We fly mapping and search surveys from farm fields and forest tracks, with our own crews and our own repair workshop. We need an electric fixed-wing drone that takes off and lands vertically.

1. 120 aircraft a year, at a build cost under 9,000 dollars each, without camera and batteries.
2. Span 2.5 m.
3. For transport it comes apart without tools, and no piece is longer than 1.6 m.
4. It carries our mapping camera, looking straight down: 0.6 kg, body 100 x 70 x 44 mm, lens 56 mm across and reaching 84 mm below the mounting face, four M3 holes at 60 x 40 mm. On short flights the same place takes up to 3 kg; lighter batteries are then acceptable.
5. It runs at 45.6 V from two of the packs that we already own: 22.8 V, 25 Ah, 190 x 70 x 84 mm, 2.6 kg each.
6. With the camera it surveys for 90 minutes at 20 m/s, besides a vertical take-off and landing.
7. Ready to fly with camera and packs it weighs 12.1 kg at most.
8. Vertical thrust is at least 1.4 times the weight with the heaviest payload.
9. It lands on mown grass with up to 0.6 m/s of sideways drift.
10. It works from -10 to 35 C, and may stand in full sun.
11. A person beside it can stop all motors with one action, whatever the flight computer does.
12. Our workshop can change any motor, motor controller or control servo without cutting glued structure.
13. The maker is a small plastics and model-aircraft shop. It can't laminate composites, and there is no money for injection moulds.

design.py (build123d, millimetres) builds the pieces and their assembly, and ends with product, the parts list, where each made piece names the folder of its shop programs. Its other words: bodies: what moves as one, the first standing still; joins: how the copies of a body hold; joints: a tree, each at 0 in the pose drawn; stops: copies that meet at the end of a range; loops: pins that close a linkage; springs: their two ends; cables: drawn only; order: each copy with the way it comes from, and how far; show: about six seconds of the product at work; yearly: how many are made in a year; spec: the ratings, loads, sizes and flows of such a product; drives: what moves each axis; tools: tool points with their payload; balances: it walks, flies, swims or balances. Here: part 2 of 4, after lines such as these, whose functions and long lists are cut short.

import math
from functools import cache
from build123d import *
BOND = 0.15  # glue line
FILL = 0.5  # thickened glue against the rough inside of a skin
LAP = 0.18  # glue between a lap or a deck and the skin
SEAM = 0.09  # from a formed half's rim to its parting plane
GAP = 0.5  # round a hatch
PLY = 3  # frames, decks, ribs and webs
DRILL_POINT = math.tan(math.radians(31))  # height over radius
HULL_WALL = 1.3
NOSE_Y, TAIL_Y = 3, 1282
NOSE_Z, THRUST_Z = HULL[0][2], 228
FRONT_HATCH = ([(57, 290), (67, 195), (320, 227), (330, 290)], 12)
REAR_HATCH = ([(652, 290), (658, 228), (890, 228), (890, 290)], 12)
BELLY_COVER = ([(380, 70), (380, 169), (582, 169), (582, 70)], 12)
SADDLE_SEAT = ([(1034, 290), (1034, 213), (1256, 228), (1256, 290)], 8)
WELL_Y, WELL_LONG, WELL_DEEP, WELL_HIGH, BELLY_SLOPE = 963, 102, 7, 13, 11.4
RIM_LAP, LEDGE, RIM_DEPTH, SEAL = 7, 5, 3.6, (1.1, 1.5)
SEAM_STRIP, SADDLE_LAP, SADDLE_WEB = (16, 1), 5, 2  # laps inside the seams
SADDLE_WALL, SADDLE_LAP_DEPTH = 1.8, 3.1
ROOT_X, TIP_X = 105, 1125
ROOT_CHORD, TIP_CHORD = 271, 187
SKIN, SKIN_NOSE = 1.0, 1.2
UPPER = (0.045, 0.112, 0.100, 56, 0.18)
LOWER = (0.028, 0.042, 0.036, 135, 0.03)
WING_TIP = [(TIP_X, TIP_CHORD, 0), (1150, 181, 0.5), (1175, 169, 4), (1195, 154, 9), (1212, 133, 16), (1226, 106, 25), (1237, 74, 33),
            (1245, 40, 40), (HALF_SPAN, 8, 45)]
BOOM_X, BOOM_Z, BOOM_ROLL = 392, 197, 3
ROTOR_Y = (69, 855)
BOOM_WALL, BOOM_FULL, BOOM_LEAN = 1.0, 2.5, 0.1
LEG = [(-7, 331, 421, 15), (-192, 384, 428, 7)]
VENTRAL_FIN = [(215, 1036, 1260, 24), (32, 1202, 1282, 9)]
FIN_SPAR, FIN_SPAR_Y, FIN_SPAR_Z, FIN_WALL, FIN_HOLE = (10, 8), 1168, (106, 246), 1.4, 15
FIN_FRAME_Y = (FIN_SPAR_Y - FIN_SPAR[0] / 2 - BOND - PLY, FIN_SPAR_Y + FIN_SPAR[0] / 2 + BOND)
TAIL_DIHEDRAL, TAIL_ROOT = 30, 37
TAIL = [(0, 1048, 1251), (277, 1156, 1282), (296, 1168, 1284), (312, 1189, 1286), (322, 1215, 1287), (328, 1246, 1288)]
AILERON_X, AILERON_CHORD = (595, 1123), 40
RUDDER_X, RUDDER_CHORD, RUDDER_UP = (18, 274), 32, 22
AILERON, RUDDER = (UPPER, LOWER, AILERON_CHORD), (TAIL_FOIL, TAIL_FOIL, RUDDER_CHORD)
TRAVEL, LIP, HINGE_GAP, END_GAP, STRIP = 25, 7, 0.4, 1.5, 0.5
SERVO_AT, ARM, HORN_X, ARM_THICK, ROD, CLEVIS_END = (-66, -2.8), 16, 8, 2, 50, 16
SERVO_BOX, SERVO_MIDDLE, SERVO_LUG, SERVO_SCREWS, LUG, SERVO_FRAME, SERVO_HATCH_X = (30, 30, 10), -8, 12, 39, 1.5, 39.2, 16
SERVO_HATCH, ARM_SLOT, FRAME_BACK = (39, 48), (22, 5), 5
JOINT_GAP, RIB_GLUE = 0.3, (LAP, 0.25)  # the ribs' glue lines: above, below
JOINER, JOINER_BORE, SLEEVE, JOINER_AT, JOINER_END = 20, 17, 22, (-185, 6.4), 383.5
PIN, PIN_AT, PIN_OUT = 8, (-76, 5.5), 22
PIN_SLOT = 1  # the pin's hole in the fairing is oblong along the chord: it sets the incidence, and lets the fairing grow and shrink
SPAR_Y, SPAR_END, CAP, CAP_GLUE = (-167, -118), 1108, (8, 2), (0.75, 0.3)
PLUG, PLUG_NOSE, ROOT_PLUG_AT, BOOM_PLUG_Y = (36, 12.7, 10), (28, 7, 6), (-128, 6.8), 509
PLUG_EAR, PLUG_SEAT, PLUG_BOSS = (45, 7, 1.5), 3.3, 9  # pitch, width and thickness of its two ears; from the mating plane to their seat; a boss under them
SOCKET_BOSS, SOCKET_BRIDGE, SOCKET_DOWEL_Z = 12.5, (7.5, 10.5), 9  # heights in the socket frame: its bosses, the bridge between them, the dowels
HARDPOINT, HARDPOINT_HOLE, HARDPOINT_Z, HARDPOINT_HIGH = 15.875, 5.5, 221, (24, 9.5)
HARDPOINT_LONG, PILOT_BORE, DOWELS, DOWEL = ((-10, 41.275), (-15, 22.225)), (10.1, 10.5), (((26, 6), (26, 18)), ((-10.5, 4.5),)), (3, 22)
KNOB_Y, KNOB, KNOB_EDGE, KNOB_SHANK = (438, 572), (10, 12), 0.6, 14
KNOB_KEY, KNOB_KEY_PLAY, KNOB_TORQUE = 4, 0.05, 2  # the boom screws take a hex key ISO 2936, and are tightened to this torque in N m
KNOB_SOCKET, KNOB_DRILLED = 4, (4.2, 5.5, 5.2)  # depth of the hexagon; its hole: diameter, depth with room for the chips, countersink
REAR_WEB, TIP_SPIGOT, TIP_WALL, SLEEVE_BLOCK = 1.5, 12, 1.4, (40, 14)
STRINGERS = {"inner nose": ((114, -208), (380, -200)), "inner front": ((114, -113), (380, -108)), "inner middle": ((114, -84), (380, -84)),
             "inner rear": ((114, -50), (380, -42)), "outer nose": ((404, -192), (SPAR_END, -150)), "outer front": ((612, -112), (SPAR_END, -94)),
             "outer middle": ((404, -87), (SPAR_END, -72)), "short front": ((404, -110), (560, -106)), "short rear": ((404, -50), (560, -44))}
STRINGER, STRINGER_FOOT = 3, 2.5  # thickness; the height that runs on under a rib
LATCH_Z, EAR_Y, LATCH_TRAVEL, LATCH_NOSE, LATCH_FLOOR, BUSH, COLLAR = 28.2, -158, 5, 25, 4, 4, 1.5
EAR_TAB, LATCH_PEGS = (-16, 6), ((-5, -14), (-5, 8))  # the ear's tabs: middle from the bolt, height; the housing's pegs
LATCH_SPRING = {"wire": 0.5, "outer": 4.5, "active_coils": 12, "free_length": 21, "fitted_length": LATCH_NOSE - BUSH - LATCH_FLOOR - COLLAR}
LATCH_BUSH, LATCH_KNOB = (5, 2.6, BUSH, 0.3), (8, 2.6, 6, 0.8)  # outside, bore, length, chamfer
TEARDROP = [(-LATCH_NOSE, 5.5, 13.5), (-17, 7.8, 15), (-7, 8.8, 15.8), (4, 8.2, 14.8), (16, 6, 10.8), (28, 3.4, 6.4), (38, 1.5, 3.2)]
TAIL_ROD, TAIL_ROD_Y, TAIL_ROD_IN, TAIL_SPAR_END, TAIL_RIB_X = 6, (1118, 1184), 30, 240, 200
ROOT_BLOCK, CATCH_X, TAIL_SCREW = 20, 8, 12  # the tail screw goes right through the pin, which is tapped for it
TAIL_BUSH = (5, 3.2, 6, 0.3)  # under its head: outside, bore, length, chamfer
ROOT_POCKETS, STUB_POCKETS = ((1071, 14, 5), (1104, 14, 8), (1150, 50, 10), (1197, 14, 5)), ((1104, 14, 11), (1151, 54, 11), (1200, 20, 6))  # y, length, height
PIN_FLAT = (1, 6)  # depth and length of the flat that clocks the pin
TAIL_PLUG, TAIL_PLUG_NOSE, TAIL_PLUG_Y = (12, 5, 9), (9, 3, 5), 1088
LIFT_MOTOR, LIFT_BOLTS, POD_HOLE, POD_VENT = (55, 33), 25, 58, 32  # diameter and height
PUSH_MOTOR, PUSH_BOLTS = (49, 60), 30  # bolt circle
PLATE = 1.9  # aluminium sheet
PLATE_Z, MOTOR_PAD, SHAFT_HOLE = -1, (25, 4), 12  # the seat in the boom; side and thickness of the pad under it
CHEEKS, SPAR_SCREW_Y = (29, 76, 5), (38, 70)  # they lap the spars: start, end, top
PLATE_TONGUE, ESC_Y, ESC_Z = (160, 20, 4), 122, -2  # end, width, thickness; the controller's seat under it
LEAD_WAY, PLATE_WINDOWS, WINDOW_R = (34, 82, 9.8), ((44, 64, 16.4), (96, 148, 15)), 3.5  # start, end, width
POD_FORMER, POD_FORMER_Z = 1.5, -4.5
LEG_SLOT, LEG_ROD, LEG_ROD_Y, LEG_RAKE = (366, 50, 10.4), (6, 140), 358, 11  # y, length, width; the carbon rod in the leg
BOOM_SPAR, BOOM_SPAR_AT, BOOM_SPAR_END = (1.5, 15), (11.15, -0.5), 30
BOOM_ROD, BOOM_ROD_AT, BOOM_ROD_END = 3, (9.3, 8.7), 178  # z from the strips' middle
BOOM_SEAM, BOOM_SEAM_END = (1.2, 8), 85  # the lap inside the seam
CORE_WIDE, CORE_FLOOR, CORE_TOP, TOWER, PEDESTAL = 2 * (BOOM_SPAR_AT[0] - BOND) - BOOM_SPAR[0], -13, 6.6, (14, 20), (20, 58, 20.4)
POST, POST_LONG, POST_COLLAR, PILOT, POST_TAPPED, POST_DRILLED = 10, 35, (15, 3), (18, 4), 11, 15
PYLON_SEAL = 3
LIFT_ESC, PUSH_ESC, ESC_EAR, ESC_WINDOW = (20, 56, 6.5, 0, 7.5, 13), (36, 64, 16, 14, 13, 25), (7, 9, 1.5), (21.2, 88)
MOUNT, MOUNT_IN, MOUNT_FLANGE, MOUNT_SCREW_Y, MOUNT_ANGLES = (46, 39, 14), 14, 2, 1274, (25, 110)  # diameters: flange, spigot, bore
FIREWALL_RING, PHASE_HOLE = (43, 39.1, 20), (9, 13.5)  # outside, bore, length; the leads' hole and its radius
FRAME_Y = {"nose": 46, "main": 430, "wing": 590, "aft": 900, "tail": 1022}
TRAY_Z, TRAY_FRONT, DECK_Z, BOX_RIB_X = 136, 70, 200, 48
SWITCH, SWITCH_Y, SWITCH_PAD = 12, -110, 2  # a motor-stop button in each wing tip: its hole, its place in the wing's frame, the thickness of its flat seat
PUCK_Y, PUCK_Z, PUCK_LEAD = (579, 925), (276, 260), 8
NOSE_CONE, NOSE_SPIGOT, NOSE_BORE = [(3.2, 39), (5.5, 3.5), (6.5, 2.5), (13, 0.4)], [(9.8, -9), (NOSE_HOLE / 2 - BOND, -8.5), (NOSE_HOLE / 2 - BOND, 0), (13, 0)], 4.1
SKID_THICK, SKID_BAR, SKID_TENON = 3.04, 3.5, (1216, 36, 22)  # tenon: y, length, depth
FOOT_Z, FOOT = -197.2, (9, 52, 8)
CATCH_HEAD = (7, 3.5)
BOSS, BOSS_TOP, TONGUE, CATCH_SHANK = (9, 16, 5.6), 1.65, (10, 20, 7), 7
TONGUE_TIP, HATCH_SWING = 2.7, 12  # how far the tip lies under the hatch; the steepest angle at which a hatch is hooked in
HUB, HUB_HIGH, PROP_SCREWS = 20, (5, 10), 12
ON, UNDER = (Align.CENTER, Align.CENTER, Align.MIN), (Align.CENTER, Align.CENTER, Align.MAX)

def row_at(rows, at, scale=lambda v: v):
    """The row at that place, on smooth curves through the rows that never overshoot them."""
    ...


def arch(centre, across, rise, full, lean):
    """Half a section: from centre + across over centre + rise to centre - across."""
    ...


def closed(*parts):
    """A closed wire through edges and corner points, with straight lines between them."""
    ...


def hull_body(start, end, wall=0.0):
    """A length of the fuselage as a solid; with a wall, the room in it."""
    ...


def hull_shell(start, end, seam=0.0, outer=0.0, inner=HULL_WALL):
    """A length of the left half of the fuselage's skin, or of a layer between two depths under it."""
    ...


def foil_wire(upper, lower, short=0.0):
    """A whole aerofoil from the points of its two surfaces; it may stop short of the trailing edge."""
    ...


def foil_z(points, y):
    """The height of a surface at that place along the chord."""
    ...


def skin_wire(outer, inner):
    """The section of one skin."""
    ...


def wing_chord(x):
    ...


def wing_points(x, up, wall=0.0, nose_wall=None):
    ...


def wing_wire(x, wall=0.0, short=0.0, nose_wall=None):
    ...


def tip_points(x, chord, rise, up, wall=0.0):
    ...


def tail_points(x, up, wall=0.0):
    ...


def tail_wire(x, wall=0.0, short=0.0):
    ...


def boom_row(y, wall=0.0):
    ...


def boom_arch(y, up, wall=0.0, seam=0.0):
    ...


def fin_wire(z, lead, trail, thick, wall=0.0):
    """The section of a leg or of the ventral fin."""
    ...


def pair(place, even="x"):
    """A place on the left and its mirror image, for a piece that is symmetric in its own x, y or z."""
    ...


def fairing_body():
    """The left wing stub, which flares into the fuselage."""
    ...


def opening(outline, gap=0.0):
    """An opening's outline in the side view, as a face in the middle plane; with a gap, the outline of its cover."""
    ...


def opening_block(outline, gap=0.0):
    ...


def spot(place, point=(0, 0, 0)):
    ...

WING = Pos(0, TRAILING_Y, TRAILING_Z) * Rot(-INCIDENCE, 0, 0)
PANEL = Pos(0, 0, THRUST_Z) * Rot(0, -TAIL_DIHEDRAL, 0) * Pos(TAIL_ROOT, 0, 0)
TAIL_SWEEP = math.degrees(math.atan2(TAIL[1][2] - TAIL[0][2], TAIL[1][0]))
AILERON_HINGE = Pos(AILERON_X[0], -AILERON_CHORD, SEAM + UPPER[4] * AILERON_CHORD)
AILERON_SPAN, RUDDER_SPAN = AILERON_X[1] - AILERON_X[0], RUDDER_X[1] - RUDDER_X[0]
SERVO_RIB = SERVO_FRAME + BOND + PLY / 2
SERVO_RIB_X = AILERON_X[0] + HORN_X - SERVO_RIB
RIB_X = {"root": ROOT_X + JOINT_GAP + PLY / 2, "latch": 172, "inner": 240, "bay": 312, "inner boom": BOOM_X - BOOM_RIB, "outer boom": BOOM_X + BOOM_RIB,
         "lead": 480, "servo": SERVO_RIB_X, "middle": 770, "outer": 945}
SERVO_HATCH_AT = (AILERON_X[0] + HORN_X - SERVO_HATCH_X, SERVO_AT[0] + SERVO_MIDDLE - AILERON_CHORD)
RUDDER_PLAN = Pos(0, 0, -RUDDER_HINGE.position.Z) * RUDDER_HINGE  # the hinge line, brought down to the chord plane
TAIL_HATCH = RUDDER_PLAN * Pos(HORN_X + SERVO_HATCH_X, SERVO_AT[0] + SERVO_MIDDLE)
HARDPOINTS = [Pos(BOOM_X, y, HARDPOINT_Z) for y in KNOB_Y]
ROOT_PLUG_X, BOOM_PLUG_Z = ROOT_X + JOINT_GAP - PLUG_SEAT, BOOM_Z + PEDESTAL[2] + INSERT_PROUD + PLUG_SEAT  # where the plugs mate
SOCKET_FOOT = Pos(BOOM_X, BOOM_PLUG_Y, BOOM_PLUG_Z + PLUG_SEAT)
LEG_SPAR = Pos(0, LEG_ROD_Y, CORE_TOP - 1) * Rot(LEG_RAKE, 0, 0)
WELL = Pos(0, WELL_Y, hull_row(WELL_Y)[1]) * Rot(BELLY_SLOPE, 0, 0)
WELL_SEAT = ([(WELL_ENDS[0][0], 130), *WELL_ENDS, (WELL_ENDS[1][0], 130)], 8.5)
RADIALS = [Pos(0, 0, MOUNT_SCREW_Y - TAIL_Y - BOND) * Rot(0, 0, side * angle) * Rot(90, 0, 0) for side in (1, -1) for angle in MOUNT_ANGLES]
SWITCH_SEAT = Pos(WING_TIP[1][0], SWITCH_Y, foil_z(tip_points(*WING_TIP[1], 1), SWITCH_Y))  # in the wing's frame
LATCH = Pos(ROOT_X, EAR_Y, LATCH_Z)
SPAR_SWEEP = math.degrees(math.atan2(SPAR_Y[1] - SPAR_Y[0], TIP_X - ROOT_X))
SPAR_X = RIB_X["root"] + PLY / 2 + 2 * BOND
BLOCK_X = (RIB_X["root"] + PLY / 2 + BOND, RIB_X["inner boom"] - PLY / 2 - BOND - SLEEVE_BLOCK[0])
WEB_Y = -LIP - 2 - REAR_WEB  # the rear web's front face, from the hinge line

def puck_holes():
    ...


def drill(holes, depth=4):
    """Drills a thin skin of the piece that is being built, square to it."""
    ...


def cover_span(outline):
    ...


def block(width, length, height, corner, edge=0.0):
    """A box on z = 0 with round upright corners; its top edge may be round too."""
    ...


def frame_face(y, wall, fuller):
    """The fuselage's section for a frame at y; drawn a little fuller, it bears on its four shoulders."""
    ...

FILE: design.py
def hatch_seal(outline):
    """Foam tape as it is laid in the rebate, at its free thickness."""
    floor = HULL_WALL + SEAL[0]
    with BuildPart() as part:
        add(hull_shell(*cover_span(outline), outer=floor - SEAL[1], inner=floor))
        add(opening_block(outline, 2 * GAP), mode=Mode.INTERSECT)
        add(opening_block(outline, LEDGE), mode=Mode.SUBTRACT)
        mirror(about=Plane.YZ)
    return part.part


def make_front_seal():
    return hatch_seal(FRONT_HATCH)


def make_rear_seal():
    return hatch_seal(REAR_HATCH)


def seam_strip(start, end, up, holes=()):
    """Laps the seam from inside, at the top (1) or at the bottom (-1), and lines up the two halves."""
    with BuildPart() as part:
        add(hull_shell(start + LAP, end - LAP, outer=HULL_WALL + LAP, inner=HULL_WALL + LAP + SEAM_STRIP[1]))
        with Locations((0, (start + end) / 2, DECK_Z + 60 * up)):
            Box(SEAM_STRIP[0], end - start + 2, 120, mode=Mode.INTERSECT)
        drill(holes)
        mirror(about=Plane.YZ)
    return part.part


def make_front_spine_strip():
    return seam_strip(FRONT_HATCH[0][3][0] + RIM_LAP, REAR_HATCH[0][0][0] - RIM_LAP, 1)


def make_rear_spine_strip():
    return seam_strip(REAR_HATCH[0][3][0] + RIM_LAP, SADDLE_SEAT[0][0][0] - SADDLE_LAP, 1, puck_holes()[1:])


def make_front_keel_strip():
    return seam_strip(FRAME_Y["nose"] + PLY, BELLY_COVER[0][0][0] - RIM_LAP, -1)


def make_rear_keel_strip():
    return seam_strip(FRAME_Y["wing"] + PLY, FRAME_Y["aft"], -1)


def make_tail_keel_strip():
    return seam_strip(FRAME_Y["tail"] + PLY, FIN_FRAME_Y[0], -1)


def controller_screws(size):
    """In a controller's frame: the middles of its two ears."""
    return [Pos(0, end * (size[1] + ESC_EAR[1]) / 2, 0) for end in (-1, 1)]


def make_controller_well():
    """Bonded over the notch in the belly; the pusher's controller is screwed into it from outside. z = 0 on the line of the belly."""
    room, notch = (WELL.inverse() * solid for solid in (hull_body(FRAME_Y["aft"] - 10, FRAME_Y["tail"] + 10, HULL_WALL + LAP), opening_block(WELL_SEAT)))
    with BuildPart() as part:
        add(room)
        with Locations((0, 0, WELL_HIGH)):
            Box(100, WELL_LONG + 2 * SADDLE_LAP, 2 * WELL_HIGH, align=UNDER, mode=Mode.INTERSECT)
        add(notch, mode=Mode.SUBTRACT)
        Box(PUSH_ESC[0] + 0.6, PUSH_ESC[1] + 0.6, 3 * WELL_HIGH, mode=Mode.SUBTRACT)
        with Locations(*controller_screws(PUSH_ESC)):
            Cylinder(2, 3 * WELL_HIGH, mode=Mode.SUBTRACT)  # for heat-set inserts M3
    return part.part


def make_hatch_tongue():
    """Its crown, at z = 0, is bonded under a hatch; its tip tucks under the rim and draws the hatch onto its seal. y = 0 at the opening's edge."""
    with BuildPart() as part:
        with BuildSketch(Plane.XZ.offset(1)):
            Rectangle(TONGUE[0], TONGUE[2], align=(Align.CENTER, Align.MAX))
            Circle(35, align=(Align.CENTER, Align.MAX), mode=Mode.INTERSECT)
        extrude(amount=-TONGUE[1])
        with BuildSketch(Plane.YZ):
            Polygon((-1, 1), (-1, -TONGUE_TIP - 0.6), (0, -TONGUE_TIP), (LEDGE + 2, -TONGUE_TIP - (LEDGE + 2) * math.tan(math.radians(HATCH_SWING))), (LEDGE + 2, 1), align=None)
        extrude(amount=TONGUE[0], both=True, mode=Mode.SUBTRACT)
    return part.part


# ---------------------------------------------------------------- fittings of the fuselage

@cache
def make_left_fairing():
    """The wing stub: a bonded piece of its own"""
    hull, body = hull_body(320, 700, -0.2), fairing_body()
    room = Face(wing_wire(ROOT_X - PLY, 1.8, 24))
    face, recess = WING * Plane.YZ.offset(ROOT_X).location, ROOT_X - ROOT_PLUG_X + PLUG_SEAT
    with BuildPart() as part:
        add(body)
        add(WING * Solid.extrude(room, (-70, 0, 0)), mode=Mode.SUBTRACT)
        with Locations(face * Pos(PIN_AT)):
            Box(PIN + 4, 17, PIN_OUT + 2, align=UNDER)
        with BuildSketch(face * Pos(PIN_AT)):
            SlotCenterToCenter(PIN_SLOT, PIN + 0.2)
        extrude(amount=40, both=True, mode=Mode.SUBTRACT)
        with BuildSketch(face * Pos(*PIN_AT, -1)):  # its lead-in
            SlotCenterToCenter(PIN_SLOT, PIN - 0.4)
        extrude(amount=2, taper=-45, mode=Mode.SUBTRACT)
        add(hull, mode=Mode.SUBTRACT)
        with Locations(face * Pos(JOINER_AT)):
            Cylinder(SLEEVE / 2 + BOND, 20, mode=Mode.SUBTRACT)
        with Locations(face * Pos(ROOT_PLUG_AT)):  # the socket's ears are screwed to the floor of a recess
            Box(PLUG_EAR[0] + PLUG_BOSS, PLUG[1] + 3, recess + 5, align=UNDER)
            Box(PLUG[0] + 2 * BOND, PLUG[1] + 2 * BOND, 30, mode=Mode.SUBTRACT)
            with GridLocations(PLUG_EAR[0], 0, 2, 1):
                Cylinder(2, 30, mode=Mode.SUBTRACT)  # for heat-set inserts M3
        with BuildSketch(face * Pos(ROOT_PLUG_AT)):
            SlotCenterToCenter(PLUG_EAR[0], PLUG_EAR[1] + 1)
        extrude(amount=-recess, mode=Mode.SUBTRACT)
        with Locations(*(WING * LATCH * Pos(at) for at in LATCH_PEGS)):
            Cylinder(1.3 + BOND, 9, align=UNDER, mode=Mode.SUBTRACT)
    return part.part


def make_right_fairing():
    return mirror(make_left_fairing(), Plane.YZ)


def make_tail_saddle():
    """The top of the tail cone with both stubs. A lap runs under the skin all round, and two webs carry the tail rods' sockets across."""
    start, end = cover_span(SADDLE_SEAT)
    stub = PANEL * Solid.make_loft([tail_wire(x) for x in (-25, 0)], True)
    for y, length, height in STUB_POCKETS:  # under the panel's root, down to the cone
        stub -= PANEL * Pos(0, y, 0) * Box(50, length, height) - hull_body(start - 2, end + 2, -0.1)
    stubs, room = [stub, stub.mirror(Plane.YZ)], hull_body(start - 2, end + 2, SADDLE_WALL)
    lap = (hull_shell(start + 2, end - 2, outer=HULL_WALL + LAP, inner=SADDLE_LAP_DEPTH) & opening_block(SADDLE_SEAT, -SADDLE_LAP)) - opening_block(SADDLE_SEAT, SADDLE_LAP)
    webs = [split(Pos(0, y + SADDLE_WEB / 2, 0) * Rot(90, 0, 0) * Solid.extrude(frame_face(y - 1, 1, 0), (0, 0, SADDLE_WEB)), Plane.XY.offset(THRUST_Z - 2)) for y in TAIL_ROD_Y]
    sockets = [place for y in TAIL_ROD_Y for place in pair(PANEL * Pos(0, y, 0) * Rot(0, -90, 0))]
    with BuildPart() as part:
        add(hull_body(start, end))
        extrude(opening(SADDLE_SEAT, BOND), 50, both=True, mode=Mode.INTERSECT)
        add(stubs)
        add(room, mode=Mode.SUBTRACT)
        for piece in (lap, lap.mirror(Plane.YZ), *webs):
            add(piece)
        with Locations(*(place * Pos(0, 0, 3) for place in sockets)):
            Cylinder(TAIL_ROD / 2 + 1.7, TAIL_ROOT - 2, align=ON)
        with Locations(*sockets):
            Cylinder(TAIL_ROD / 2 + 0.12, 2 * TAIL_ROD_IN + 0.3, mode=Mode.SUBTRACT)
            Cone(TAIL_ROD / 2 + 1.6, TAIL_ROD / 2 - 0.4, 2, mode=Mode.SUBTRACT)
        with Locations(*pair(PANEL * Pos(PIN_FLAT[1] / 2 - TAIL_ROD_IN - 0.3, TAIL_ROD_Y[0], TAIL_ROD / 2 - PIN_FLAT[0] + 0.12))):
            Box(PIN_FLAT[1], TAIL_ROD - 1, PIN_FLAT[0] + 0.2, align=ON)  # meets the pin's flat
        with Locations(*pair(PANEL * Pos(0, TAIL_PLUG_Y, 0))):
            Box(40, TAIL_PLUG[0] + 2 * BOND, TAIL_PLUG[1] + 2 * BOND, mode=Mode.SUBTRACT)
    return part.part


def make_ventral_fin():
    """Hollow, with a socket for its spar from wall to wall, and a solid foot round the skid's tenon."""
    (top, *root), (bottom, *tip) = VENTRAL_FIN
    foot, socket = bottom + SKID_TENON[2] + 4, FIN_SPAR[0] + 2 * BOND
    floor = [a + (b - a) * (top - foot) / (top - bottom) for a, b in zip(root, tip)]
    with BuildPart() as room:
        add(Solid.make_loft([fin_wire(top + 1, *root, FIN_WALL), fin_wire(foot, *floor, FIN_WALL)], True))
        with Locations((0, FIN_SPAR_Y, bottom)):
            Box(root[2], socket + 2 * FIN_WALL, top, align=ON, mode=Mode.SUBTRACT)
    with BuildPart() as part:
        add(Solid.make_loft([fin_wire(*row) for row in VENTRAL_FIN], True))
        add(room.part, mode=Mode.SUBTRACT)
        add(hull_body(root[0] - 20, TAIL_Y, -0.2), mode=Mode.SUBTRACT)
        with Locations((0, FIN_SPAR_Y, FIN_SPAR_Z[0] - BOND)):
            Box(socket, socket, top, align=ON, mode=Mode.SUBTRACT)
        with Locations((0, SKID_TENON[0] + SKID_TENON[1] / 2, bottom)):
            Box(SKID_THICK + 2 * BOND, SKID_TENON[1] + 2 * BOND, 2 * SKID_TENON[2] + 1, mode=Mode.SUBTRACT)
    return part.part


def make_tail_skid():
    """A loop with a cross in it; x runs aft, y up."""
    high, start, end = VENTRAL_FIN[1][0] - BOND, *VENTRAL_FIN[1][1:3]
    with BuildPart() as part:
        with BuildSketch() as loop:
            with BuildLine():
                RadiusArc((start, high), (start + 42, 0), -44)
                Line((start + 42, 0), (end - 22, 0))
                RadiusArc((end - 22, 0), (end, 22), -22)
                Polyline((end, 22), (end, high), (start, high))
            make_face()
            fillet(loop.vertices().group_by(Axis.Y)[-1], 2)
        extrude(amount=SKID_THICK / 2, both=True)
        with BuildSketch():
            offset(loop.sketch, -SKID_BAR)
            with Locations((start + 47, high / 2)):
                Rectangle(SKID_BAR, high, mode=Mode.SUBTRACT)
                Rectangle(2 * (end - start), SKID_BAR, mode=Mode.SUBTRACT)
        extrude(amount=SKID_THICK, both=True, mode=Mode.SUBTRACT)
        with Locations((SKID_TENON[0], high, 0)):
            Box(*SKID_TENON[1:], SKID_THICK, align=(Align.MIN, Align.MIN, Align.CENTER))
    return part.part


def puck_seat(k, outside, bore):
    with BuildPart() as part:
        with Locations((0, PUCK_Y[k], PUCK_Z[k] - BOND)):
            Cylinder(outside / 2, 15, align=UNDER)
            Cylinder(bore / 2, 40, mode=Mode.SUBTRACT)
        add(hull_body(PUCK_Y[k] - 40, PUCK_Y[k] + 40, -BOND), mode=Mode.SUBTRACT)
    return part.part


def make_front_puck_seat():
    return puck_seat(0, 47, 32)


def make_rear_puck_seat():
    return puck_seat(1, 33, 22)


def make_nose_cone():
    """Closes the nose and carries the pitot tube; z points forward from the skin's rim."""
    with BuildPart() as part:
        with BuildSketch(Plane.XZ):
            Polygon((NOSE_BORE / 2, NOSE_SPIGOT[0][1]), *NOSE_SPIGOT, *NOSE_CONE[::-1], (NOSE_BORE / 2, NOSE_CONE[0][1]), align=None)
        revolve()
    return part.part


def make_firewall_ring():
    """Bonded into the tail cone."""
    outside, bore, length = FIREWALL_RING
    with BuildPart() as part:
        Cylinder(outside / 2, length, align=UNDER)
        Hole(bore / 2)
        chamfer(part.edges().group_by(Axis.Z)[-1].sort_by(SortBy.RADIUS)[0], 0.4)
        with Locations(*RADIALS):
            Cylinder(1.7, outside, align=ON, mode=Mode.SUBTRACT)
    return part.part


def make_pusher_mount():
    """Its spigot fits the firewall ring, and its flange bears on it."""
    with BuildPart() as part:
        Cylinder(MOUNT[0] / 2, MOUNT_FLANGE, align=ON)
        Cylinder(MOUNT[1] / 2, MOUNT_IN, align=UNDER)
        chamfer(part.edges().group_by(Axis.Z)[0], 0.5)
        Hole(MOUNT[2] / 2)
        with PolarLocations(PUSH_BOLTS / 2, 4, 45):  # four M4 on a 30 mm circle
            Hole(2.25)
        with Locations((0, PHASE_HOLE[1])):
            Hole(PHASE_HOLE[0] / 2)
        with Locations(*RADIALS):
            Cylinder(1.5, MOUNT[0], align=ON, mode=Mode.SUBTRACT)
    return part.part

def thumb_screw(size, shank, head):
    """Its head is knurled."""
    with BuildPart() as part:
        Cylinder(head[0] / 2, head[1], align=ON)
        Cylinder(size / 2, shank, align=UNDER)
        chamfer(part.edges().group_by(Axis.Z)[-1], KNOB_EDGE)
        chamfer(part.edges().group_by(Axis.Z)[0], size / 8)
    return part.part


def make_catch_screw():
    """For the hatches."""
    return thumb_screw(3, CATCH_SHANK, CATCH_HEAD)


# ---------------------------------------------------------------- the wing

def rib_face(upper, lower, short):
    """A rib's outline, x aft and y up. The tip of its nose is cut off for the seam's glue."""
    with BuildSketch() as sketch:
        add(Plane.YZ.to_local_coords(Face(foil_wire(*([Vector(0, p.Y, p.Z) for p in points] for points in (upper, lower)), short))))
        with Locations((upper[0].Y + 1.5, 0)):
            Rectangle(10, 40, align=(Align.MAX, Align.CENTER), mode=Mode.SUBTRACT)
    return sketch.sketch


def spar_y(x):
    return SPAR_Y[0] + (x - ROOT_X) * math.tan(math.radians(SPAR_SWEEP))


def spar_z(x):
    """Bottom and top of the spar's web, which are straight lines."""
    ends = [[foil_z(wing_points(v, up, SKIN), spar_y(v)) - up * (CAP[1] + 0.1 + room) for up, room in zip((-1, 1), CAP_GLUE)] for v in (SPAR_X, SPAR_END)]
    return [a + (b - a) * (x - SPAR_X) / (SPAR_END - SPAR_X) for a, b in zip(*ends)]


def stringer_y(name, x):
    (x0, y0), (x1, y1) = STRINGERS[name]
    return y0 + (y1 - y0) * (x - x0) / (x1 - x0)


def stringer_z(name, x, up):
    """Its lower (-1) or upper (1) edge, a glue line from the skin, which runs straight from root to tip."""
    root = ROOT_X + JOINT_GAP
    points = [a + (b - a) * ((x - root) / (TIP_X - root)) for a, b in zip(*(wing_points(end, up, SKIN, SKIN_NOSE) for end in (root, TIP_X)))]
    return up * (min(up * foil_z(points, stringer_y(name, x) + side * STRINGER / 2) for side in (1, -1)) - BOND)


def crosses(name, x):
    return STRINGERS[name][0][0] < x < STRINGERS[name][1][0]


def wing_rib(name, holes=(), slots=(), short=10):
    """holes: (y, z), diameter."""
    x = RIB_X[name]
    outline = rib_face(*(wing_points(x + PLY / 2, up, SKIN + glue, SKIN_NOSE + 0.1) for up, glue in zip((1, -1), RIB_GLUE)), short)
    (bottom, top), nose = spar_z(x), -wing_chord(x)
    reach = (JOINER_AT[0] - SLEEVE / 2 if x < BOOM_X + 20 else spar_y(x) - CAP[0] / 2) - nose
    feet = [(stringer_y(each, x), stringer_z(each, x, -1) + STRINGER_FOOT + BOND) for each in STRINGERS if crosses(each, x)]
    with BuildPart() as part:
        with BuildSketch():
            add(outline)
            with Locations((nose + reach / 2 + 3, 4.5)):
                SlotOverall(reach - 26, 9, rotation=5, mode=Mode.SUBTRACT)
            for at, diameter in holes:
                with Locations(at):
                    Circle(diameter / 2, mode=Mode.SUBTRACT)
            for at, length, height, radius in slots:
                with Locations(at):
                    RectangleRounded(length, height, radius, mode=Mode.SUBTRACT)
            for at in feet:
                with Locations(at):
                    Rectangle(STRINGER + 0.4, 10, align=(Align.CENTER, Align.MAX), mode=Mode.SUBTRACT)
            if name != "root":
                with Locations((spar_y(x), bottom - 5), (spar_y(x), top + 5)):
                    Rectangle(CAP[0] + 0.5, 10, mode=Mode.SUBTRACT)
                with Locations((spar_y(x), (top + bottom) / 2 + 0.1)):
                    Rectangle(PLY + 0.4, 30, align=(Align.CENTER, Align.MAX), mode=Mode.SUBTRACT)
        extrude(amount=PLY / 2, both=True)
    return part.part


SLEEVE_HOLE, PIN_HOLE = (JOINER_AT, SLEEVE + 2 * BOND), (PIN_AT, PIN + 2 * BOND)
LEAD_SLOT, SERVO_LEAD = ((-127, 6.8), 17, 13, 5), 8
STOP_HOLES, STOP_HOLE = {"servo": (-128, 13), "middle": (-121, 9), "outer": (-113, 9)}, 4  # for the lead of the button in the wing tip
EAR_SLOT = ((EAR_Y, LATCH_Z + EAR_TAB[0]), PLATE + 2 * BOND, EAR_TAB[1] + 0.2, 0.1)
DOWEL_AXES = [place * Pos(0, *at) for place, dowels in zip(HARDPOINTS, DOWELS) for at in dowels]
DOWEL_AXES += [SOCKET_FOOT * Pos(0, end * PLUG_EAR[0] / 2, SOCKET_DOWEL_Z) for end in (-1, 1)]
DOWEL_HOLES = [(tuple((WING.inverse() * place).position)[1:], DOWEL[0] + 0.1) for place in DOWEL_AXES]
TO_REAR_WEB = AILERON_CHORD - WEB_Y + BOND


def make_root_rib():
    bolts = [((ROOT_PLUG_AT[0] + end * PLUG_EAR[0] / 2, ROOT_PLUG_AT[1]), 3.4) for end in (-1, 1)]
    return wing_rib("root", [SLEEVE_HOLE, PIN_HOLE, *bolts], [(ROOT_PLUG_AT, PLUG[0] + 2 * BOND, PLUG[1] + 2 * BOND, 0.2), EAR_SLOT])


def make_latch_rib():
    return wing_rib("latch", [SLEEVE_HOLE, PIN_HOLE], [LEAD_SLOT, EAR_SLOT])


def make_inner_rib():
    return wing_rib("inner", [SLEEVE_HOLE, PIN_HOLE], [LEAD_SLOT])


def make_bay_rib():
    return wing_rib("bay", [SLEEVE_HOLE, PIN_HOLE], [LEAD_SLOT])


def make_inner_boom_rib():
    return wing_rib("inner boom", [SLEEVE_HOLE, PIN_HOLE, *DOWEL_HOLES], [LEAD_SLOT])


def make_outer_boom_rib():
    return wing_rib("outer boom", DOWEL_HOLES, [((-126.5, 12), 12, 7, 3.4)])


def make_lead_rib():
    return wing_rib("lead", slots=[((-123, 7), 22, 9, 4)])


def make_servo_rib():
    return wing_rib("servo", [((SERVO_HATCH_AT[1], AILERON_HINGE.position.Z + SERVO_AT[1]), SERVO_LEAD), (STOP_HOLES["servo"], STOP_HOLE)])


def make_middle_rib():
    return wing_rib("middle", [(STOP_HOLES["middle"], STOP_HOLE)], short=TO_REAR_WEB)


def make_outer_rib():
    return wing_rib("outer", [(STOP_HOLES["outer"], STOP_HOLE)], short=TO_REAR_WEB)


def sleeve_block(x):
    """Ties the joiner's sleeve to the spar's web."""
    length, high = SLEEVE_BLOCK
    inner, outer = (spar_y(v) - PLY / 2 - BOND - JOINER_AT[0] for v in (x, x + length))
    with BuildPart() as part:
        with BuildSketch():
            Polygon((0, 0), (length, 0), (length, outer), (0, inner), align=None)
        extrude(amount=high / 2, both=True)
        Cylinder(SLEEVE / 2 + BOND, 3 * length, rotation=(0, 90, 0), mode=Mode.SUBTRACT)
    return part.part


def make_inner_sleeve_block():
    return sleeve_block(BLOCK_X[0])


def make_outer_sleeve_block():
    return sleeve_block(BLOCK_X[1])


def along_spar(x):
    return (x - SPAR_X) / math.cos(math.radians(SPAR_SWEEP))


def make_spar_web():
    """Slotted from above for the ribs"""
    with BuildPart() as part:
        with BuildSketch():
            Polygon(*((along_spar(x), spar_z(x)[k]) for x, k in ((SPAR_X, 0), (SPAR_END, 0), (SPAR_END, 1), (SPAR_X, 1))), align=None)
            with Locations(*((along_spar(x), sum(spar_z(x)) / 2 - 0.1) for x in list(RIB_X.values())[1:])):
                Rectangle(PLY + 0.4, 30, align=(Align.CENTER, Align.MIN), mode=Mode.SUBTRACT)
            with Locations(*((along_spar(x), sum(spar_z(x)) / 2) for x in (640, 680, 720, 818, 858, 898, 990, 1030, 1070))):
                SlotOverall(26, 7, mode=Mode.SUBTRACT)
        extrude(amount=PLY / 2, both=True)
    return part.part


def stringer(name):
    """Bonded to both skins, and slotted from above for the ribs."""
    (x0, y0), (x1, y1) = STRINGERS[name]
    stretch = math.hypot(x1 - x0, y1 - y0) / (x1 - x0)
    stations = [x0 + (x1 - x0) * k / 4 for k in range(5)]
    lower, upper = ([((x - x0) * stretch, stringer_z(name, x, up)) for x in stations] for up in (-1, 1))
    feet = [((x - x0) * stretch, stringer_z(name, x, -1) + STRINGER_FOOT) for x in RIB_X.values() if crosses(name, x)]
    with BuildPart() as part:
        with BuildSketch():
            Polygon(*lower, *upper[::-1], align=None)
            with Locations(*feet):
                Rectangle(PLY + 0.4, 40, align=(Align.CENTER, Align.MIN), mode=Mode.SUBTRACT)
        extrude(amount=STRINGER / 2, both=True)
    return part.part


def make_inner_nose_stringer():
    return stringer("inner nose")


def make_inner_front_stringer():
    return stringer("inner front")


def make_inner_middle_stringer():
    return stringer("inner middle")


def make_inner_rear_stringer():
    return stringer("inner rear")


def make_outer_nose_stringer():
    return stringer("outer nose")


def make_outer_front_stringer():
    return stringer("outer front")


def make_outer_middle_stringer():
    return stringer("outer middle")


def make_short_front_stringer():
    return stringer("short front")


def make_short_rear_stringer():
    return stringer("short rear")


def rear_web(length, upper, lower, chord):
    """Bonded to both skins, it closes them ahead of a hinge."""
    reach = chord - WEB_Y - REAR_WEB
    top, bottom = upper[4] * (reach - chord), -2 * SEAM - upper[4] * chord - lower[4] * reach
    with BuildPart() as part:
        with BuildSketch(), Locations((0, (top + bottom) / 2)):
            Rectangle(length, top - bottom - 0.12, align=(Align.MIN, Align.CENTER))
        extrude(amount=REAR_WEB / 2, both=True)
    return part.part


def make_wing_rear_web():
    return rear_web(SPAR_END - SERVO_RIB_X - PLY / 2, UPPER, LOWER, AILERON_CHORD)


@cache
def make_left_wing_tip():
    """Hollow, on a spigot that is bonded into the skins: a piece of its own"""
    def wires(rows, wall=0.0, short=0.0):
        return [foil_wire(tip_points(*row, 1, wall), tip_points(*row, -1, wall), short) for row in rows]

    x, chord, rise = WING_TIP[5]
    ridge = foil_wire(*([Vector(x, p.Y, rise + 2 + p.Z / 8) for p in tip_points(x, chord - 14, 0, up, 1.6)] for up in (1, -1)), 26)
    between = [(v, *row_at(WING_TIP, v)) for v in range(WING_TIP[1][0], WING_TIP[3][0] + 1, 9)]
    room = [*wires([(TIP_X + 3, TIP_CHORD - 1, WING_TIP[1][2]), *between], TIP_WALL, 14), *wires(WING_TIP[4:5], TIP_WALL + 0.6, 18), ridge]
    with BuildPart() as part:
        add(Solid.make_loft(wires([(TIP_X + BOND, *WING_TIP[0][1:]), *WING_TIP[1:]])))
        add(Solid.make_loft(room, True), mode=Mode.SUBTRACT)
        extrude(Face(wing_wire(TIP_X + 1, SKIN + FILL, TO_REAR_WEB)), TIP_SPIGOT + 1, dir=(-1, 0, 0))
        extrude(Face(wing_wire(TIP_X + 5, SKIN + FILL + TIP_WALL, TO_REAR_WEB + 1.5)), TIP_SPIGOT + 6, dir=(-1, 0, 0), mode=Mode.SUBTRACT)
        with Locations(SWITCH_SEAT):  # a flat seat for the motor-stop button
            Cylinder(SWITCH / 2 + 3.5, SWITCH_PAD, align=UNDER)
            Cylinder(SWITCH / 2 + 2, 5, align=ON, mode=Mode.SUBTRACT)
            Cylinder(SWITCH / 2, 10, mode=Mode.SUBTRACT)
    return part.part


def make_right_wing_tip():
    return mirror(make_left_wing_tip(), Plane.YZ)


def hardpoint_holes(k):
    """The screw's hole, and in the front one a hole that lightens it: y, diameter."""
    return [(0, HARDPOINT_HOLE), (14, 11)][:2 - k]


def hardpoint(k):
    """Dowelled and bonded between the boom ribs. The pilot of the boom's post enters it from below, the boom screw bears on it from above"""
    (front, length), bore = HARDPOINT_LONG[k], PILOT_BORE[k] / 2
    with BuildPart() as part:
        with Locations((0, front, 0)):
            Box(HARDPOINT, length, HARDPOINT_HIGH[k], align=(Align.CENTER, Align.MIN, Align.MIN))
        for y, diameter in hardpoint_holes(k):
            with Locations((0, y)):
                Hole(diameter / 2)
        with BuildSketch(Plane.XZ):
            Polygon((0, 0), (bore + 0.4, 0), (bore, 0.4), (bore, PILOT[k] + 0.5), (0, PILOT[k] + 0.5 + bore * DRILL_POINT), align=None)
        revolve(mode=Mode.SUBTRACT)
        with Locations(*((0, y, z) for y, z in DOWELS[k])):
            Cylinder(DOWEL[0] / 2 + 0.05, 2 * HARDPOINT, rotation=(0, 90, 0), mode=Mode.SUBTRACT)
    return part.part


def make_front_hardpoint():
    return hardpoint(0)


def make_rear_hardpoint():
    return hardpoint(1)


def make_socket_frame():
    """Dowelled and bonded between the boom ribs, it bridges the boom's socket, whose ears are screwed up against its two bosses."""
    with BuildPart() as part:
        Box(HARDPOINT, PLUG_EAR[0] + PLUG_BOSS, SOCKET_BOSS, align=ON)
        for z, side in zip(SOCKET_BRIDGE, (UNDER, ON)):
            with Locations((0, 0, z)):
                Box(2 * HARDPOINT, PLUG[0] + 2 * BOND, SOCKET_BOSS, align=side, mode=Mode.SUBTRACT)
        with GridLocations(0, PLUG_EAR[0], 1, 2):
            Cylinder(2, 5.5, align=ON, mode=Mode.SUBTRACT)  # for heat-set inserts M3
            with Locations((0, 0, SOCKET_DOWEL_Z)):
                Cylinder(DOWEL[0] / 2 + BOND, 2 * HARDPOINT, rotation=(0, 90, 0), mode=Mode.SUBTRACT)
    return part.part


def make_boom_screw():
    """Started by its knurl and tightened with a key, it clamps the hardpoint to the post's collar."""
    diameter, depth, mouth = KNOB_DRILLED
    bore, top = diameter / 2, Plane.XY.offset(KNOB[1])
    with BuildPart() as part:
        add(thumb_screw(5, KNOB_SHANK, KNOB))
        with BuildSketch(Plane.XZ), Locations((0, KNOB[1])):
            Polygon((0, 0), (0, -depth - bore * DRILL_POINT), (bore, -depth), (bore, bore - mouth / 2), (mouth / 2, 0), align=None)
        revolve(mode=Mode.SUBTRACT)
        with BuildSketch(top):
            RegularPolygon((KNOB_KEY + KNOB_KEY_PLAY) / 2, 6, major_radius=False)
        extrude(amount=-KNOB_SOCKET, mode=Mode.SUBTRACT)
    return part.part


def servo_cover_plan(toward_arm):
    with BuildSketch() as sketch:
        RectangleRounded(SERVO_HATCH[0] + 10, SERVO_HATCH[1] + 7, 7)
        with Locations((toward_arm * SERVO_HATCH_X, -SERVO_MIDDLE)):
            SlotOverall(*ARM_SLOT, rotation=90, mode=Mode.SUBTRACT)
    return sketch.sketch


def make_servo_cover():
    """Under the wing"""
    plan = servo_cover_plan(1)
    with BuildPart() as part:
        extrude(plan, STRIP / 2, both=True)
    return part.part


def make_servo_frame():
    """A fork on a rib, with the origin between the lugs."""
    back, wide, half = SERVO_LUG - SERVO_FRAME, SERVO_SCREWS + 8, SERVO_BOX[2] / 2
    from_back = (Align.MIN, Align.CENTER, Align.MAX)
    with BuildPart() as part:
        with Locations((back, 0, half)):
            Box(4 - back, wide, half - LUG / 2, align=from_back)
            Box(FRAME_BACK, wide, 2 * half, align=from_back)
        with Locations((back + FRAME_BACK, 0, half)):
            Box(40, SERVO_BOX[1] + 0.4, 2 * half, align=from_back, mode=Mode.SUBTRACT)
        with Locations((back, 0, half - 3)):
            Box(FRAME_BACK, SERVO_LEAD - 2, 2 * half, align=from_back, mode=Mode.SUBTRACT)  # for the lead
        with GridLocations(0, SERVO_SCREWS, 1, 2):
            Hole(1.5)  # for heat-set inserts M2
    return part.part


# The wing latch

@cache
def make_left_latch_housing():
    base = 19 - LATCH_Z
    stub, wing = (LATCH.inverse() * Solid.extrude(Face(wing_wire(ROOT_X, -gap)).translate((x, 0, 0)), (30, 0, 0)) for x, gap in ((-15, BOND), (0, 0.7)))
    with BuildPart() as part:
        add(Solid.make_loft([closed(arch((0, y, base), (half, 0, 0), (0, 0, high), 2.5, 0)) for y, half, high in TEARDROP]))
        add(stub, mode=Mode.SUBTRACT)
        add(wing, mode=Mode.SUBTRACT)
        with Locations(*((x, y, -3) for x, y in LATCH_PEGS)):
            Cylinder(1.3, 5, align=UNDER)
        with BuildSketch(Plane.XZ.offset(LATCH_FLOOR)):
            Circle(2.55)
        extrude(amount=LATCH_NOSE, mode=Mode.SUBTRACT)
        Cylinder(1.62, 12, rotation=(90, 0, 0), mode=Mode.SUBTRACT)
        with Locations((-4.6, 0, 4.6)):
            Box(20, PLATE + 1.4, 20, align=(Align.MIN, Align.CENTER, Align.MAX), mode=Mode.SUBTRACT)
    return part.part


def make_right_latch_housing():
    return mirror(make_left_latch_housing(), Plane.YZ)


def make_latch_ear():
    """Its leg lies between two ribs with a tab in each, and takes the wing's pull on the root rib. The eye is oblong, to find the bolt."""
    rib, far, under = JOINT_GAP + PLY + BOND, RIB_X["latch"] - ROOT_X - PLY / 2 - BOND, -7.2
    low, high = (EAR_TAB[0] + way * (EAR_TAB[1] / 2 + 2) for way in (-1, 1))
    with BuildPart() as part:
        with BuildSketch():
            Polygon((rib, low), (far, low), (far, high), (rib + 20, high), (rib + 11, under), (7.8, under), (7.8, -4.4), (2.6, 3), (0, -3.9), (rib, -5.6), align=None)
            with Locations(((rib + far) / 2, EAR_TAB[0])):
                Rectangle(far - rib + 2 * PLY, EAR_TAB[1])
            Circle(4)
            SlotOverall(4.1, 3.3, rotation=90, mode=Mode.SUBTRACT)
        extrude(amount=PLATE / 2, both=True)
    return part.part


def latch_bolt_profile():
    """Half its section, (radius, z); z points forward from the ear."""
    collar, stop, end = LATCH_FLOOR + COLLAR, LATCH_NOSE - BUSH - LATCH_TRAVEL, LATCH_NOSE + 6
    return [(0.8, -3.5), (1.5, -2.8), (1.5, LATCH_FLOOR), (2.35, LATCH_FLOOR), (2.35, collar), (1.6, collar), (1.6, stop), (1.25, stop), (1.25, end - 0.3), (0.95, end)]


def make_latch_bolt():
    profile = latch_bolt_profile()
    with BuildPart() as part:
        with BuildSketch(Plane.XZ):
            Polygon((0, profile[0][1]), *profile, (0, profile[-1][1]), align=None)
        revolve()
    return part.part


def ring(outside, bore, length, edge=0.0):
    with BuildPart() as part:
        Cylinder(outside / 2, length, align=ON)
        if edge:
            chamfer(part.edges().group_by(Axis.Z)[-1], edge)
        Hole(bore / 2)
    return part.part


def make_latch_bush():
    return ring(*LATCH_BUSH)


def make_latch_knob():
    return ring(*LATCH_KNOB)


def make_latch_spring():
    return ring(LATCH_SPRING["outer"], LATCH_SPRING["outer"] - 2 * LATCH_SPRING["wire"], LATCH_SPRING["fitted_length"])


# ---------------------------------------------------------------- control surfaces

def under_surface(upper, lower, chord):
    """The place of a control surface's flat underside, beneath its hinge line."""
    return Pos(0, 0, -2 * SEAM - SKIN - (upper[4] + lower[4]) * chord) * Rot(math.degrees(math.atan(lower[4])), 0, 0)


def surface_profile(upper, lower, chord):
    """Outline and hollow of a control surface as (y, z) from its hinge line; the lip on top lies on the hinge strip."""
    def top(y, wall=0.0):
        return y, SKIN - wall - upper[4] * y

    def bottom(y, wall=0.0):
        return y, -2 * SEAM - SKIN + wall - upper[4] * chord - lower[4] * (chord - y)

    face = LIP + 0.5
    return ([top(HINGE_GAP), top(HINGE_GAP, SKIN), top(face, SKIN), bottom(face - 1.8, 0.4), bottom(face - 1.4), bottom(chord), top(chord)],
            [top(face + 1.1, SKIN), bottom(face - 0.6, SKIN), bottom(chord - 7, SKIN), top(chord - 7, SKIN)])


def control_surface(profile, span):
    """A hollow section of the skins' thickness"""
    with BuildPart() as part:
        with BuildSketch(Plane.YZ):
            Polygon(*profile[0], align=None)
            Polygon(*profile[1], align=None, mode=Mode.SUBTRACT)
        extrude(amount=span / 2, both=True)
    return part.part


def make_aileron():
    return control_surface(surface_profile(*AILERON), AILERON_SPAN)


def make_ruddervator():
    return control_surface(surface_profile(*RUDDER), RUDDER_SPAN)


def horn(foil):
    """Its foot is bonded under the control surface"""
    eye = spot(under_surface(*foil).inverse(), (0, 0, -ARM))
    with BuildPart() as part:
        with BuildSketch(Plane.YZ):
            with Locations((eye.Y, eye.Z)):
                Circle(2.8)
            with Locations((LIP + 8, -1)):
                Rectangle(14, 1)
            make_hull()
            with Locations((eye.Y, eye.Z)):
                Circle(0.82, mode=Mode.SUBTRACT)
        extrude(amount=ARM_THICK / 2, both=True)
        with Locations((0, LIP + 8, -0.1)):
            Box(10, 17, 1.4, align=UNDER)
    return part.part


def make_aileron_horn():
    return horn(AILERON)


def make_tail_horn():
    return horn(RUDDER)


def make_aileron_strip():
    """Aramid hinge"""
    with BuildPart() as part:
        Box(AILERON_SPAN, 2 * LIP, STRIP, align=UNDER)
    return part.part


def make_tail_strip():
    radius, up = 2 * STRIP, math.radians(RUDDER_UP)
    with BuildPart() as part:
        with BuildSketch(Plane.YZ):
            with BuildLine():
                FilletPolyline((-LIP, 0), (0, 0), (LIP * math.cos(up), LIP * math.sin(up)), radius=radius)
                offset(amount=STRIP, side=Side.RIGHT, kind=Kind.INTERSECTION)
            make_face()
        extrude(amount=RUDDER_SPAN / 2, both=True)
    return part.part


# ---------------------------------------------------------------- inside the tail panel

def make_tail_root_block():
    """Takes the locking pin, the bush of its screw, the spar and the plug; it serves either way up."""
    with BuildPart() as part:
        add(Solid.make_loft([tail_wire(x, SKIN + BOND, 40) for x in (JOINT_GAP, ROOT_BLOCK)], True))
        with BuildSketch(Plane.YZ):
            with Locations(*((y, 0) for y in TAIL_ROD_Y)):
                Circle(TAIL_ROD / 2 + 0.12)
            with Locations((TAIL_PLUG_Y, 0)):
                Rectangle(TAIL_PLUG[0] + 2 * BOND, TAIL_PLUG[1] + 2 * BOND)
            for y, length, height in ROOT_POCKETS:
                with Locations((y, 0)):
                    RectangleRounded(length, height, 2)
            with Locations((TAIL[0][1] + 12, 0)):
                Rectangle(30, 30, align=(Align.MAX, Align.CENTER))
        extrude(amount=ROOT_BLOCK, mode=Mode.SUBTRACT)
        with Locations((CATCH_X, TAIL_ROD_Y[0], 0)):
            Cylinder(TAIL_BUSH[0] / 2 + BOND, 30, mode=Mode.SUBTRACT)
    return part.part


def make_tail_bush():
    """Bonded into the root block; the tail screw clamps it down on the pin."""
    return ring(*TAIL_BUSH)


def tail_rib(place, holes, slots):
    """A rib in the plane x = 0 of a place in the panel."""
    def cut(up):
        pairs = [[spot(place.inverse(), p) for p in tail_points(x, up, SKIN + BOND)] for x in (0, TAIL[1][0])]
        return [a + (b - a) * ((PLY / 2 - a.X) / (b.X - a.X)) for a, b in zip(*pairs)]

    outline = rib_face(cut(1), cut(-1), RUDDER_CHORD - WEB_Y + BOND)
    spar = spot(place.inverse(), (0, TAIL_ROD_Y[1], 0))
    with BuildPart() as part:
        with BuildSketch():
            add(outline)
            for at, diameter in (*holes, ((spar.Y + spar.X * math.tan(math.radians(TAIL_SWEEP)), 0), TAIL_ROD + 0.5)):
                with Locations(at):
                    Circle(diameter / 2, mode=Mode.SUBTRACT)
            for at, length, height, radius in slots:
                with Locations(at):
                    RectangleRounded(length, height, radius, mode=Mode.SUBTRACT)
        extrude(amount=PLY / 2, both=True)
    return part.part


TAIL_RIBS = [RUDDER_PLAN * Pos(x, 0, 0) for x in (HORN_X + SERVO_RIB, TAIL_RIB_X)]


def make_tail_servo_rib():
    return tail_rib(TAIL_RIBS[0], [((SERVO_AT[0] + SERVO_MIDDLE, 0), SERVO_LEAD)], [((SERVO_AT[0] - 48, 0), 22, 6, 2.9)])


def make_tail_outer_rib():
    return tail_rib(TAIL_RIBS[1], [], [((-42, 0), 30, 4, 1.9)])


def make_left_tail_cover():
    """Over the servo's hatch; it follows the lower skin."""
    patch, plan = Solid.make_loft([skin_wire(tail_points(x, -1, -0.9), tail_points(x, -1, -0.1)) for x in (10, 100)], True), servo_cover_plan(-1)
    with BuildPart() as part:
        add(patch)
        extrude(TAIL_HATCH * plan, 20, both=True, mode=Mode.INTERSECT)
    return part.part


def make_right_tail_cover():
    return mirror(make_left_tail_cover(), Plane.YZ)


PIN_THREAD = Plane.XZ.offset(TAIL_ROD / 2).location * Pos(0, ROOT_BLOCK - CATCH_X)  # the mouth of the cross hole


def make_tail_pin():
    """Bonded into the saddle, where its flat clocks it; the flat and the mouth of its cross hole, tapped M3, look toward -y."""
    with BuildPart() as part:
        Cylinder(TAIL_ROD / 2, ROOT_BLOCK + TAIL_ROD_IN, align=ON)
        chamfer(part.edges().filter_by(GeomType.CIRCLE), 0.5)
        with Locations(PIN_THREAD):
            Hole(1.5)
        with Locations((0, PIN_FLAT[0] - TAIL_ROD / 2, ROOT_BLOCK + TAIL_ROD_IN - PIN_FLAT[1])):
            Box(TAIL_ROD, TAIL_ROD, 2 * PIN_FLAT[1], align=(Align.CENTER, Align.MAX, Align.MIN), mode=Mode.SUBTRACT)
    return part.part


def make_tail_rear_web():
    return rear_web(RUDDER_SPAN - 10, *RUDDER)


# ---------------------------------------------------------------- the boom

BETWEEN_SPARS = 2 * BOOM_SPAR_AT[0] - BOOM_SPAR[0]
# In the motor plate's frame: the mouths of the tapped holes in its cheeks, at mid-height of the spars, and of those under its tongue
CHEEK_HOLES = [Pos(side * BETWEEN_SPARS / 2, y, BOOM_SPAR_AT[1] - PLATE_Z) * Rot(0, side * 90, 0) for side in (1, -1) for y in SPAR_SCREW_Y]
TONGUE_HOLES = [Pos(0, ESC_Y, ESC_Z) * place * Rot(180, 0, 0) for place in controller_screws(LIFT_ESC)]


def motor_plate_plan():
    pad, (end, width, _) = MOTOR_PAD[0] / 2, PLATE_TONGUE
    edge = [(pad, -pad), (pad, pad), (BETWEEN_SPARS / 2, 2 * pad), (BETWEEN_SPARS / 2, CHEEKS[1]), (width / 2, LEAD_WAY[1]), (width / 2, end)]
    with BuildSketch() as sketch:
        Polygon(*edge, *((-x, y) for x, y in edge[::-1]), align=None)
        ends = sketch.vertices().group_by(Axis.Y)
        fillet(ends[0] + ends[-1], 3)
    return sketch.sketch


def motor_plate_windows():
    with BuildSketch() as sketch:
        Circle(SHAFT_HOLE / 2)
        for start, end, width in (LEAD_WAY, *PLATE_WINDOWS):
            with Locations((0, (start + end) / 2)):
                RectangleRounded(width, end - start, WINDOW_R)
    return sketch.sketch


def make_motor_plate():
    """A pad for the motor, two cheeks that lap the spars and are screwed to them, and a free tongue, under which the controller hangs.
    Nothing is bonded to it, so it is free to grow as it warms. y = 0 on the rotor's axis, z = 0 under the motor."""
    plan, windows, (start, end, top) = motor_plate_plan(), motor_plate_windows(), CHEEKS
    with BuildPart() as part:
        with BuildSketch(Plane.XY.offset(top)):
            add(plan)
            add(windows, mode=Mode.SUBTRACT)
            with PolarLocations(LIFT_BOLTS / 2, 4, 45):  # four M3 on a 25 mm circle
                Circle(1.7, mode=Mode.SUBTRACT)
        extrude(amount=-top - MOTOR_PAD[1])
        with BuildSketch(Plane.YZ):
            with Locations((start, 0)):
                Rectangle(2 * start, top, align=(Align.MAX, Align.MIN))
            with Locations((end, ESC_Z + PLATE_TONGUE[2]), (end, ESC_Z - top)):
                Rectangle(PLATE_TONGUE[0], top, align=Align.MIN)
        extrude(amount=MOTOR_PAD[0], both=True, mode=Mode.SUBTRACT)
        Box(LEAD_WAY[2], 2 * (LEAD_WAY[0] + WINDOW_R), top, align=ON, mode=Mode.SUBTRACT)  # the motor's leads come up here
        with Locations(*CHEEK_HOLES, *TONGUE_HOLES):
            Cylinder(1.5, BETWEEN_SPARS / 2, align=UNDER, mode=Mode.SUBTRACT)
    return part.part


def make_pod_former():
    """Bonded to the spars and to the lower shell, it keeps the pod's opening true to the motor. y = 0 on the rotor's axis."""
    def half_width(y):
        half, below, _ = boom_row(ROTOR_Y[0] + y, BOOM_WALL + BOND)
        deep = -(POD_FORMER_Z + PLATE_Z) / below
        return half * (1 - deep ** BOOM_FULL) ** (1 / BOOM_FULL) * (1 - BOOM_LEAN * deep)

    edge = [Vector(half_width(y), y, 0) for y in (-36, -30, -22, -12, 0, 12, 24, 36, 48, 58)]
    outline = Face(closed(Edge.make_spline(edge), Edge.make_spline([Vector(-p.X, p.Y, 0) for p in edge[::-1]])))
    with BuildPart() as part:
        with BuildSketch():
            add(outline)
            with Locations((0, -MOTOR_PAD[0] / 2 - GAP)):
                Rectangle(MOTOR_PAD[0] + 2 * GAP, BOOM_SPAR_END + MOTOR_PAD[0] / 2, align=(Align.CENTER, Align.MIN), mode=Mode.SUBTRACT)
            Rectangle(BETWEEN_SPARS + 2 * (BOOM_SPAR[0] + BOND), CHEEKS[1], align=(Align.CENTER, Align.MIN), mode=Mode.SUBTRACT)
            with PolarLocations(22, 3, 180, 270):  # for the motor's air
                SlotOverall(22, 10, rotation=90, mode=Mode.SUBTRACT)
        extrude(amount=POD_FORMER, dir=(0, 0, 1))
    return part.part


UPRIGHT = Rot(0, -BOOM_ROLL, 0)

def core_block(start, end):
    """The part of the pylon core that fills the room between the spars and their rods."""
    waist, side = BOOM_ROD_AT[0] - BOOM_ROD / 2 - BOND, CORE_WIDE / 2
    corners = [(waist, CORE_FLOOR + 5), (side, CORE_FLOOR + 5 + side - waist), (side, CORE_TOP)]
    return Solid.extrude(Face(closed(*((x, start, z) for x, z in corners), *((-x, start, z) for x, z in corners[::-1]))), (0, end - start, 0))


@cache
def make_left_pylon_core():
    """Bonded into the boom under the wing: the leg's socket, towers for the two posts, and the plug's pedestal."""
    top, start, end = HARDPOINT_Z - BOOM_Z, LEG_SLOT[0] - LEG_SLOT[1] / 2 - 7, KNOB_Y[1] + TOWER[1] / 2
    floor, seat = Face(closed(boom_arch(BOOM_PLUG_Y, -1, BOOM_WALL + BOND))).translate((0, start - BOOM_PLUG_Y, 0)), BOOM_PLUG_Z - BOOM_Z - 0.1 - PLUG[2]
    flare = [(TOWER[0] / 2, -11), (TOWER[0] / 2, 10.5), (PEDESTAL[0] / 2, 14), (PEDESTAL[0] / 2, PEDESTAL[2])]
    across, way_out = Plane(UPRIGHT * Pos(0, BOOM_PLUG_Y, 0) * Rot(90, 0, 0)), 5
    with BuildPart() as part:
        extrude(floor, end - start, dir=(0, 1, 0))
        with Locations((0, (start + end) / 2, CORE_FLOOR)):
            Box(2 * (BOOM_ROD_AT[0] - BOND) - BOOM_ROD, 2 * (end - start), 5, align=ON, mode=Mode.INTERSECT)
        add([core_block(start, KNOB_Y[0] + TOWER[1] / 2), core_block(end - TOWER[1], end)])
        with Locations(*(UPRIGHT * Pos(0, y, 0) for y in KNOB_Y)):
            Box(*TOWER, top - POST_COLLAR[1] - BOND, align=ON)
        with BuildSketch(across):
            Polygon(*flare, *((-x, z) for x, z in flare[::-1]), align=None)
        extrude(amount=PEDESTAL[1] / 2, both=True)
        with Locations(UPRIGHT * Pos(0, BOOM_PLUG_Y, seat - BOND)):
            Box(PLUG[1] + 2 * BOND, PLUG[0] + 2 * BOND, PLUG[2], align=ON, mode=Mode.SUBTRACT)
        with Locations(UPRIGHT * Pos(0, BOOM_PLUG_Y, PEDESTAL[2])), GridLocations(0, PLUG_EAR[0], 1, 2):
            Cylinder(2, 5.5, align=UNDER, mode=Mode.SUBTRACT)  # for heat-set inserts M3, under the plug's ears
        with Locations(UPRIGHT * Pos(0, BOOM_PLUG_Y, -6)):
            Box(2 * way_out, PLUG[0] - 2, 30, align=ON, mode=Mode.SUBTRACT)
        with BuildSketch(across):  # the leads' way out
            Polygon((-way_out, -6), (way_out, -6), (way_out, 5), (0, 5.5 + way_out), (-way_out, 5), align=None)
        extrude(amount=PEDESTAL[1] / 2 + 1, both=True, mode=Mode.SUBTRACT)
        with Locations(*(UPRIGHT * Pos(0, y, top - POST_LONG - 2 * BOND) for y in KNOB_Y)):
            Cylinder(POST / 2 + 0.12, POST_LONG, align=ON, mode=Mode.SUBTRACT)
        with BuildSketch(), Locations((0, LEG_SLOT[0])):
            SlotOverall(LEG_SLOT[1] - 0.1, LEG_SLOT[2] - 0.1, rotation=90)
        extrude(amount=20, both=True, mode=Mode.SUBTRACT)
    return part.part


def make_right_pylon_core():
    return mirror(make_left_pylon_core(), Plane.YZ)


def make_pylon_seal():
    """Foam round the boom's plug."""
    with BuildPart() as part:
        with BuildSketch():
            RectangleRounded(*PEDESTAL[:2], 2)
            Rectangle(PLUG[1] + 2 * BOND, PLUG[0] + 2 * BOND, mode=Mode.SUBTRACT)
            SlotCenterToCenter(PLUG_EAR[0], PLUG_EAR[1] + 2 * BOND, rotation=90, mode=Mode.SUBTRACT)
        extrude(amount=PYLON_SEAL)
    return part.part


def make_boom_seam_strip():
    """Bonded to a spar and to both shells, which it lines up."""
    with BuildPart() as part:
        Box(BOOM_SEAM[1], ROTOR_Y[1] - ROTOR_Y[0] - 2 * BOOM_SEAM_END, BOOM_SEAM[0])
    return part.part


def boom_post(k):
    """Its collar, at z = 0, bears on the wing's hardpoint."""
    with BuildPart() as part:
        with Locations((0, 0, PILOT[k])):
            Cylinder(POST / 2, POST_LONG + PILOT[k], align=UNDER)
            chamfer(part.edges().filter_by(GeomType.CIRCLE), 0.8)
        Cylinder(POST_COLLAR[0] / 2, POST_COLLAR[1], align=UNDER)
        with Locations((0, 0, PILOT[k])):
            Hole(2.1, POST_DRILLED)
            Hole(2.5, POST_TAPPED)
    return part.part


def make_front_boom_post():
    return boom_post(0)


def make_rear_boom_post():
    return boom_post(1)


def make_leg():
    (top, *_), (_, *tip) = LEG
    boom, foot = Face(closed(boom_arch(LEG_SLOT[0], -1, -BOND))), block(*FOOT, 4, 3)
    with BuildPart() as part:
        add(Solid.make_loft([fin_wire(*row) for row in LEG], True))
        extrude(boom, 80, both=True, mode=Mode.SUBTRACT)
        with BuildSketch(Plane.XY.offset(top - 12)), Locations((0, LEG_SLOT[0])):
            SlotOverall(LEG_SLOT[1] - 0.4, LEG_SLOT[2] - 0.4, rotation=90)  # spigot
        extrude(amount=CORE_TOP - top + 12)
        with Locations(LEG_SPAR * Pos(0, 0, -LEG_ROD[1] - BOND)):
            Cylinder(LEG_ROD[0] / 2 + BOND, LEG_ROD[1] + 5, align=ON, mode=Mode.SUBTRACT)
        add(Pos(0, tip[1] + 2 - FOOT[1] / 2, FOOT_Z) * foot)
    return part.part


def make_prop_washer():
    with BuildPart() as part:
        with BuildSketch():
            Circle(HUB / 2 + 0.5)
            with GridLocations(PROP_SCREWS, 0, 2, 1):
                Circle(1.65, mode=Mode.SUBTRACT)
            Circle(2.1, mode=Mode.SUBTRACT)
        extrude(amount=PLATE)
    return part.part
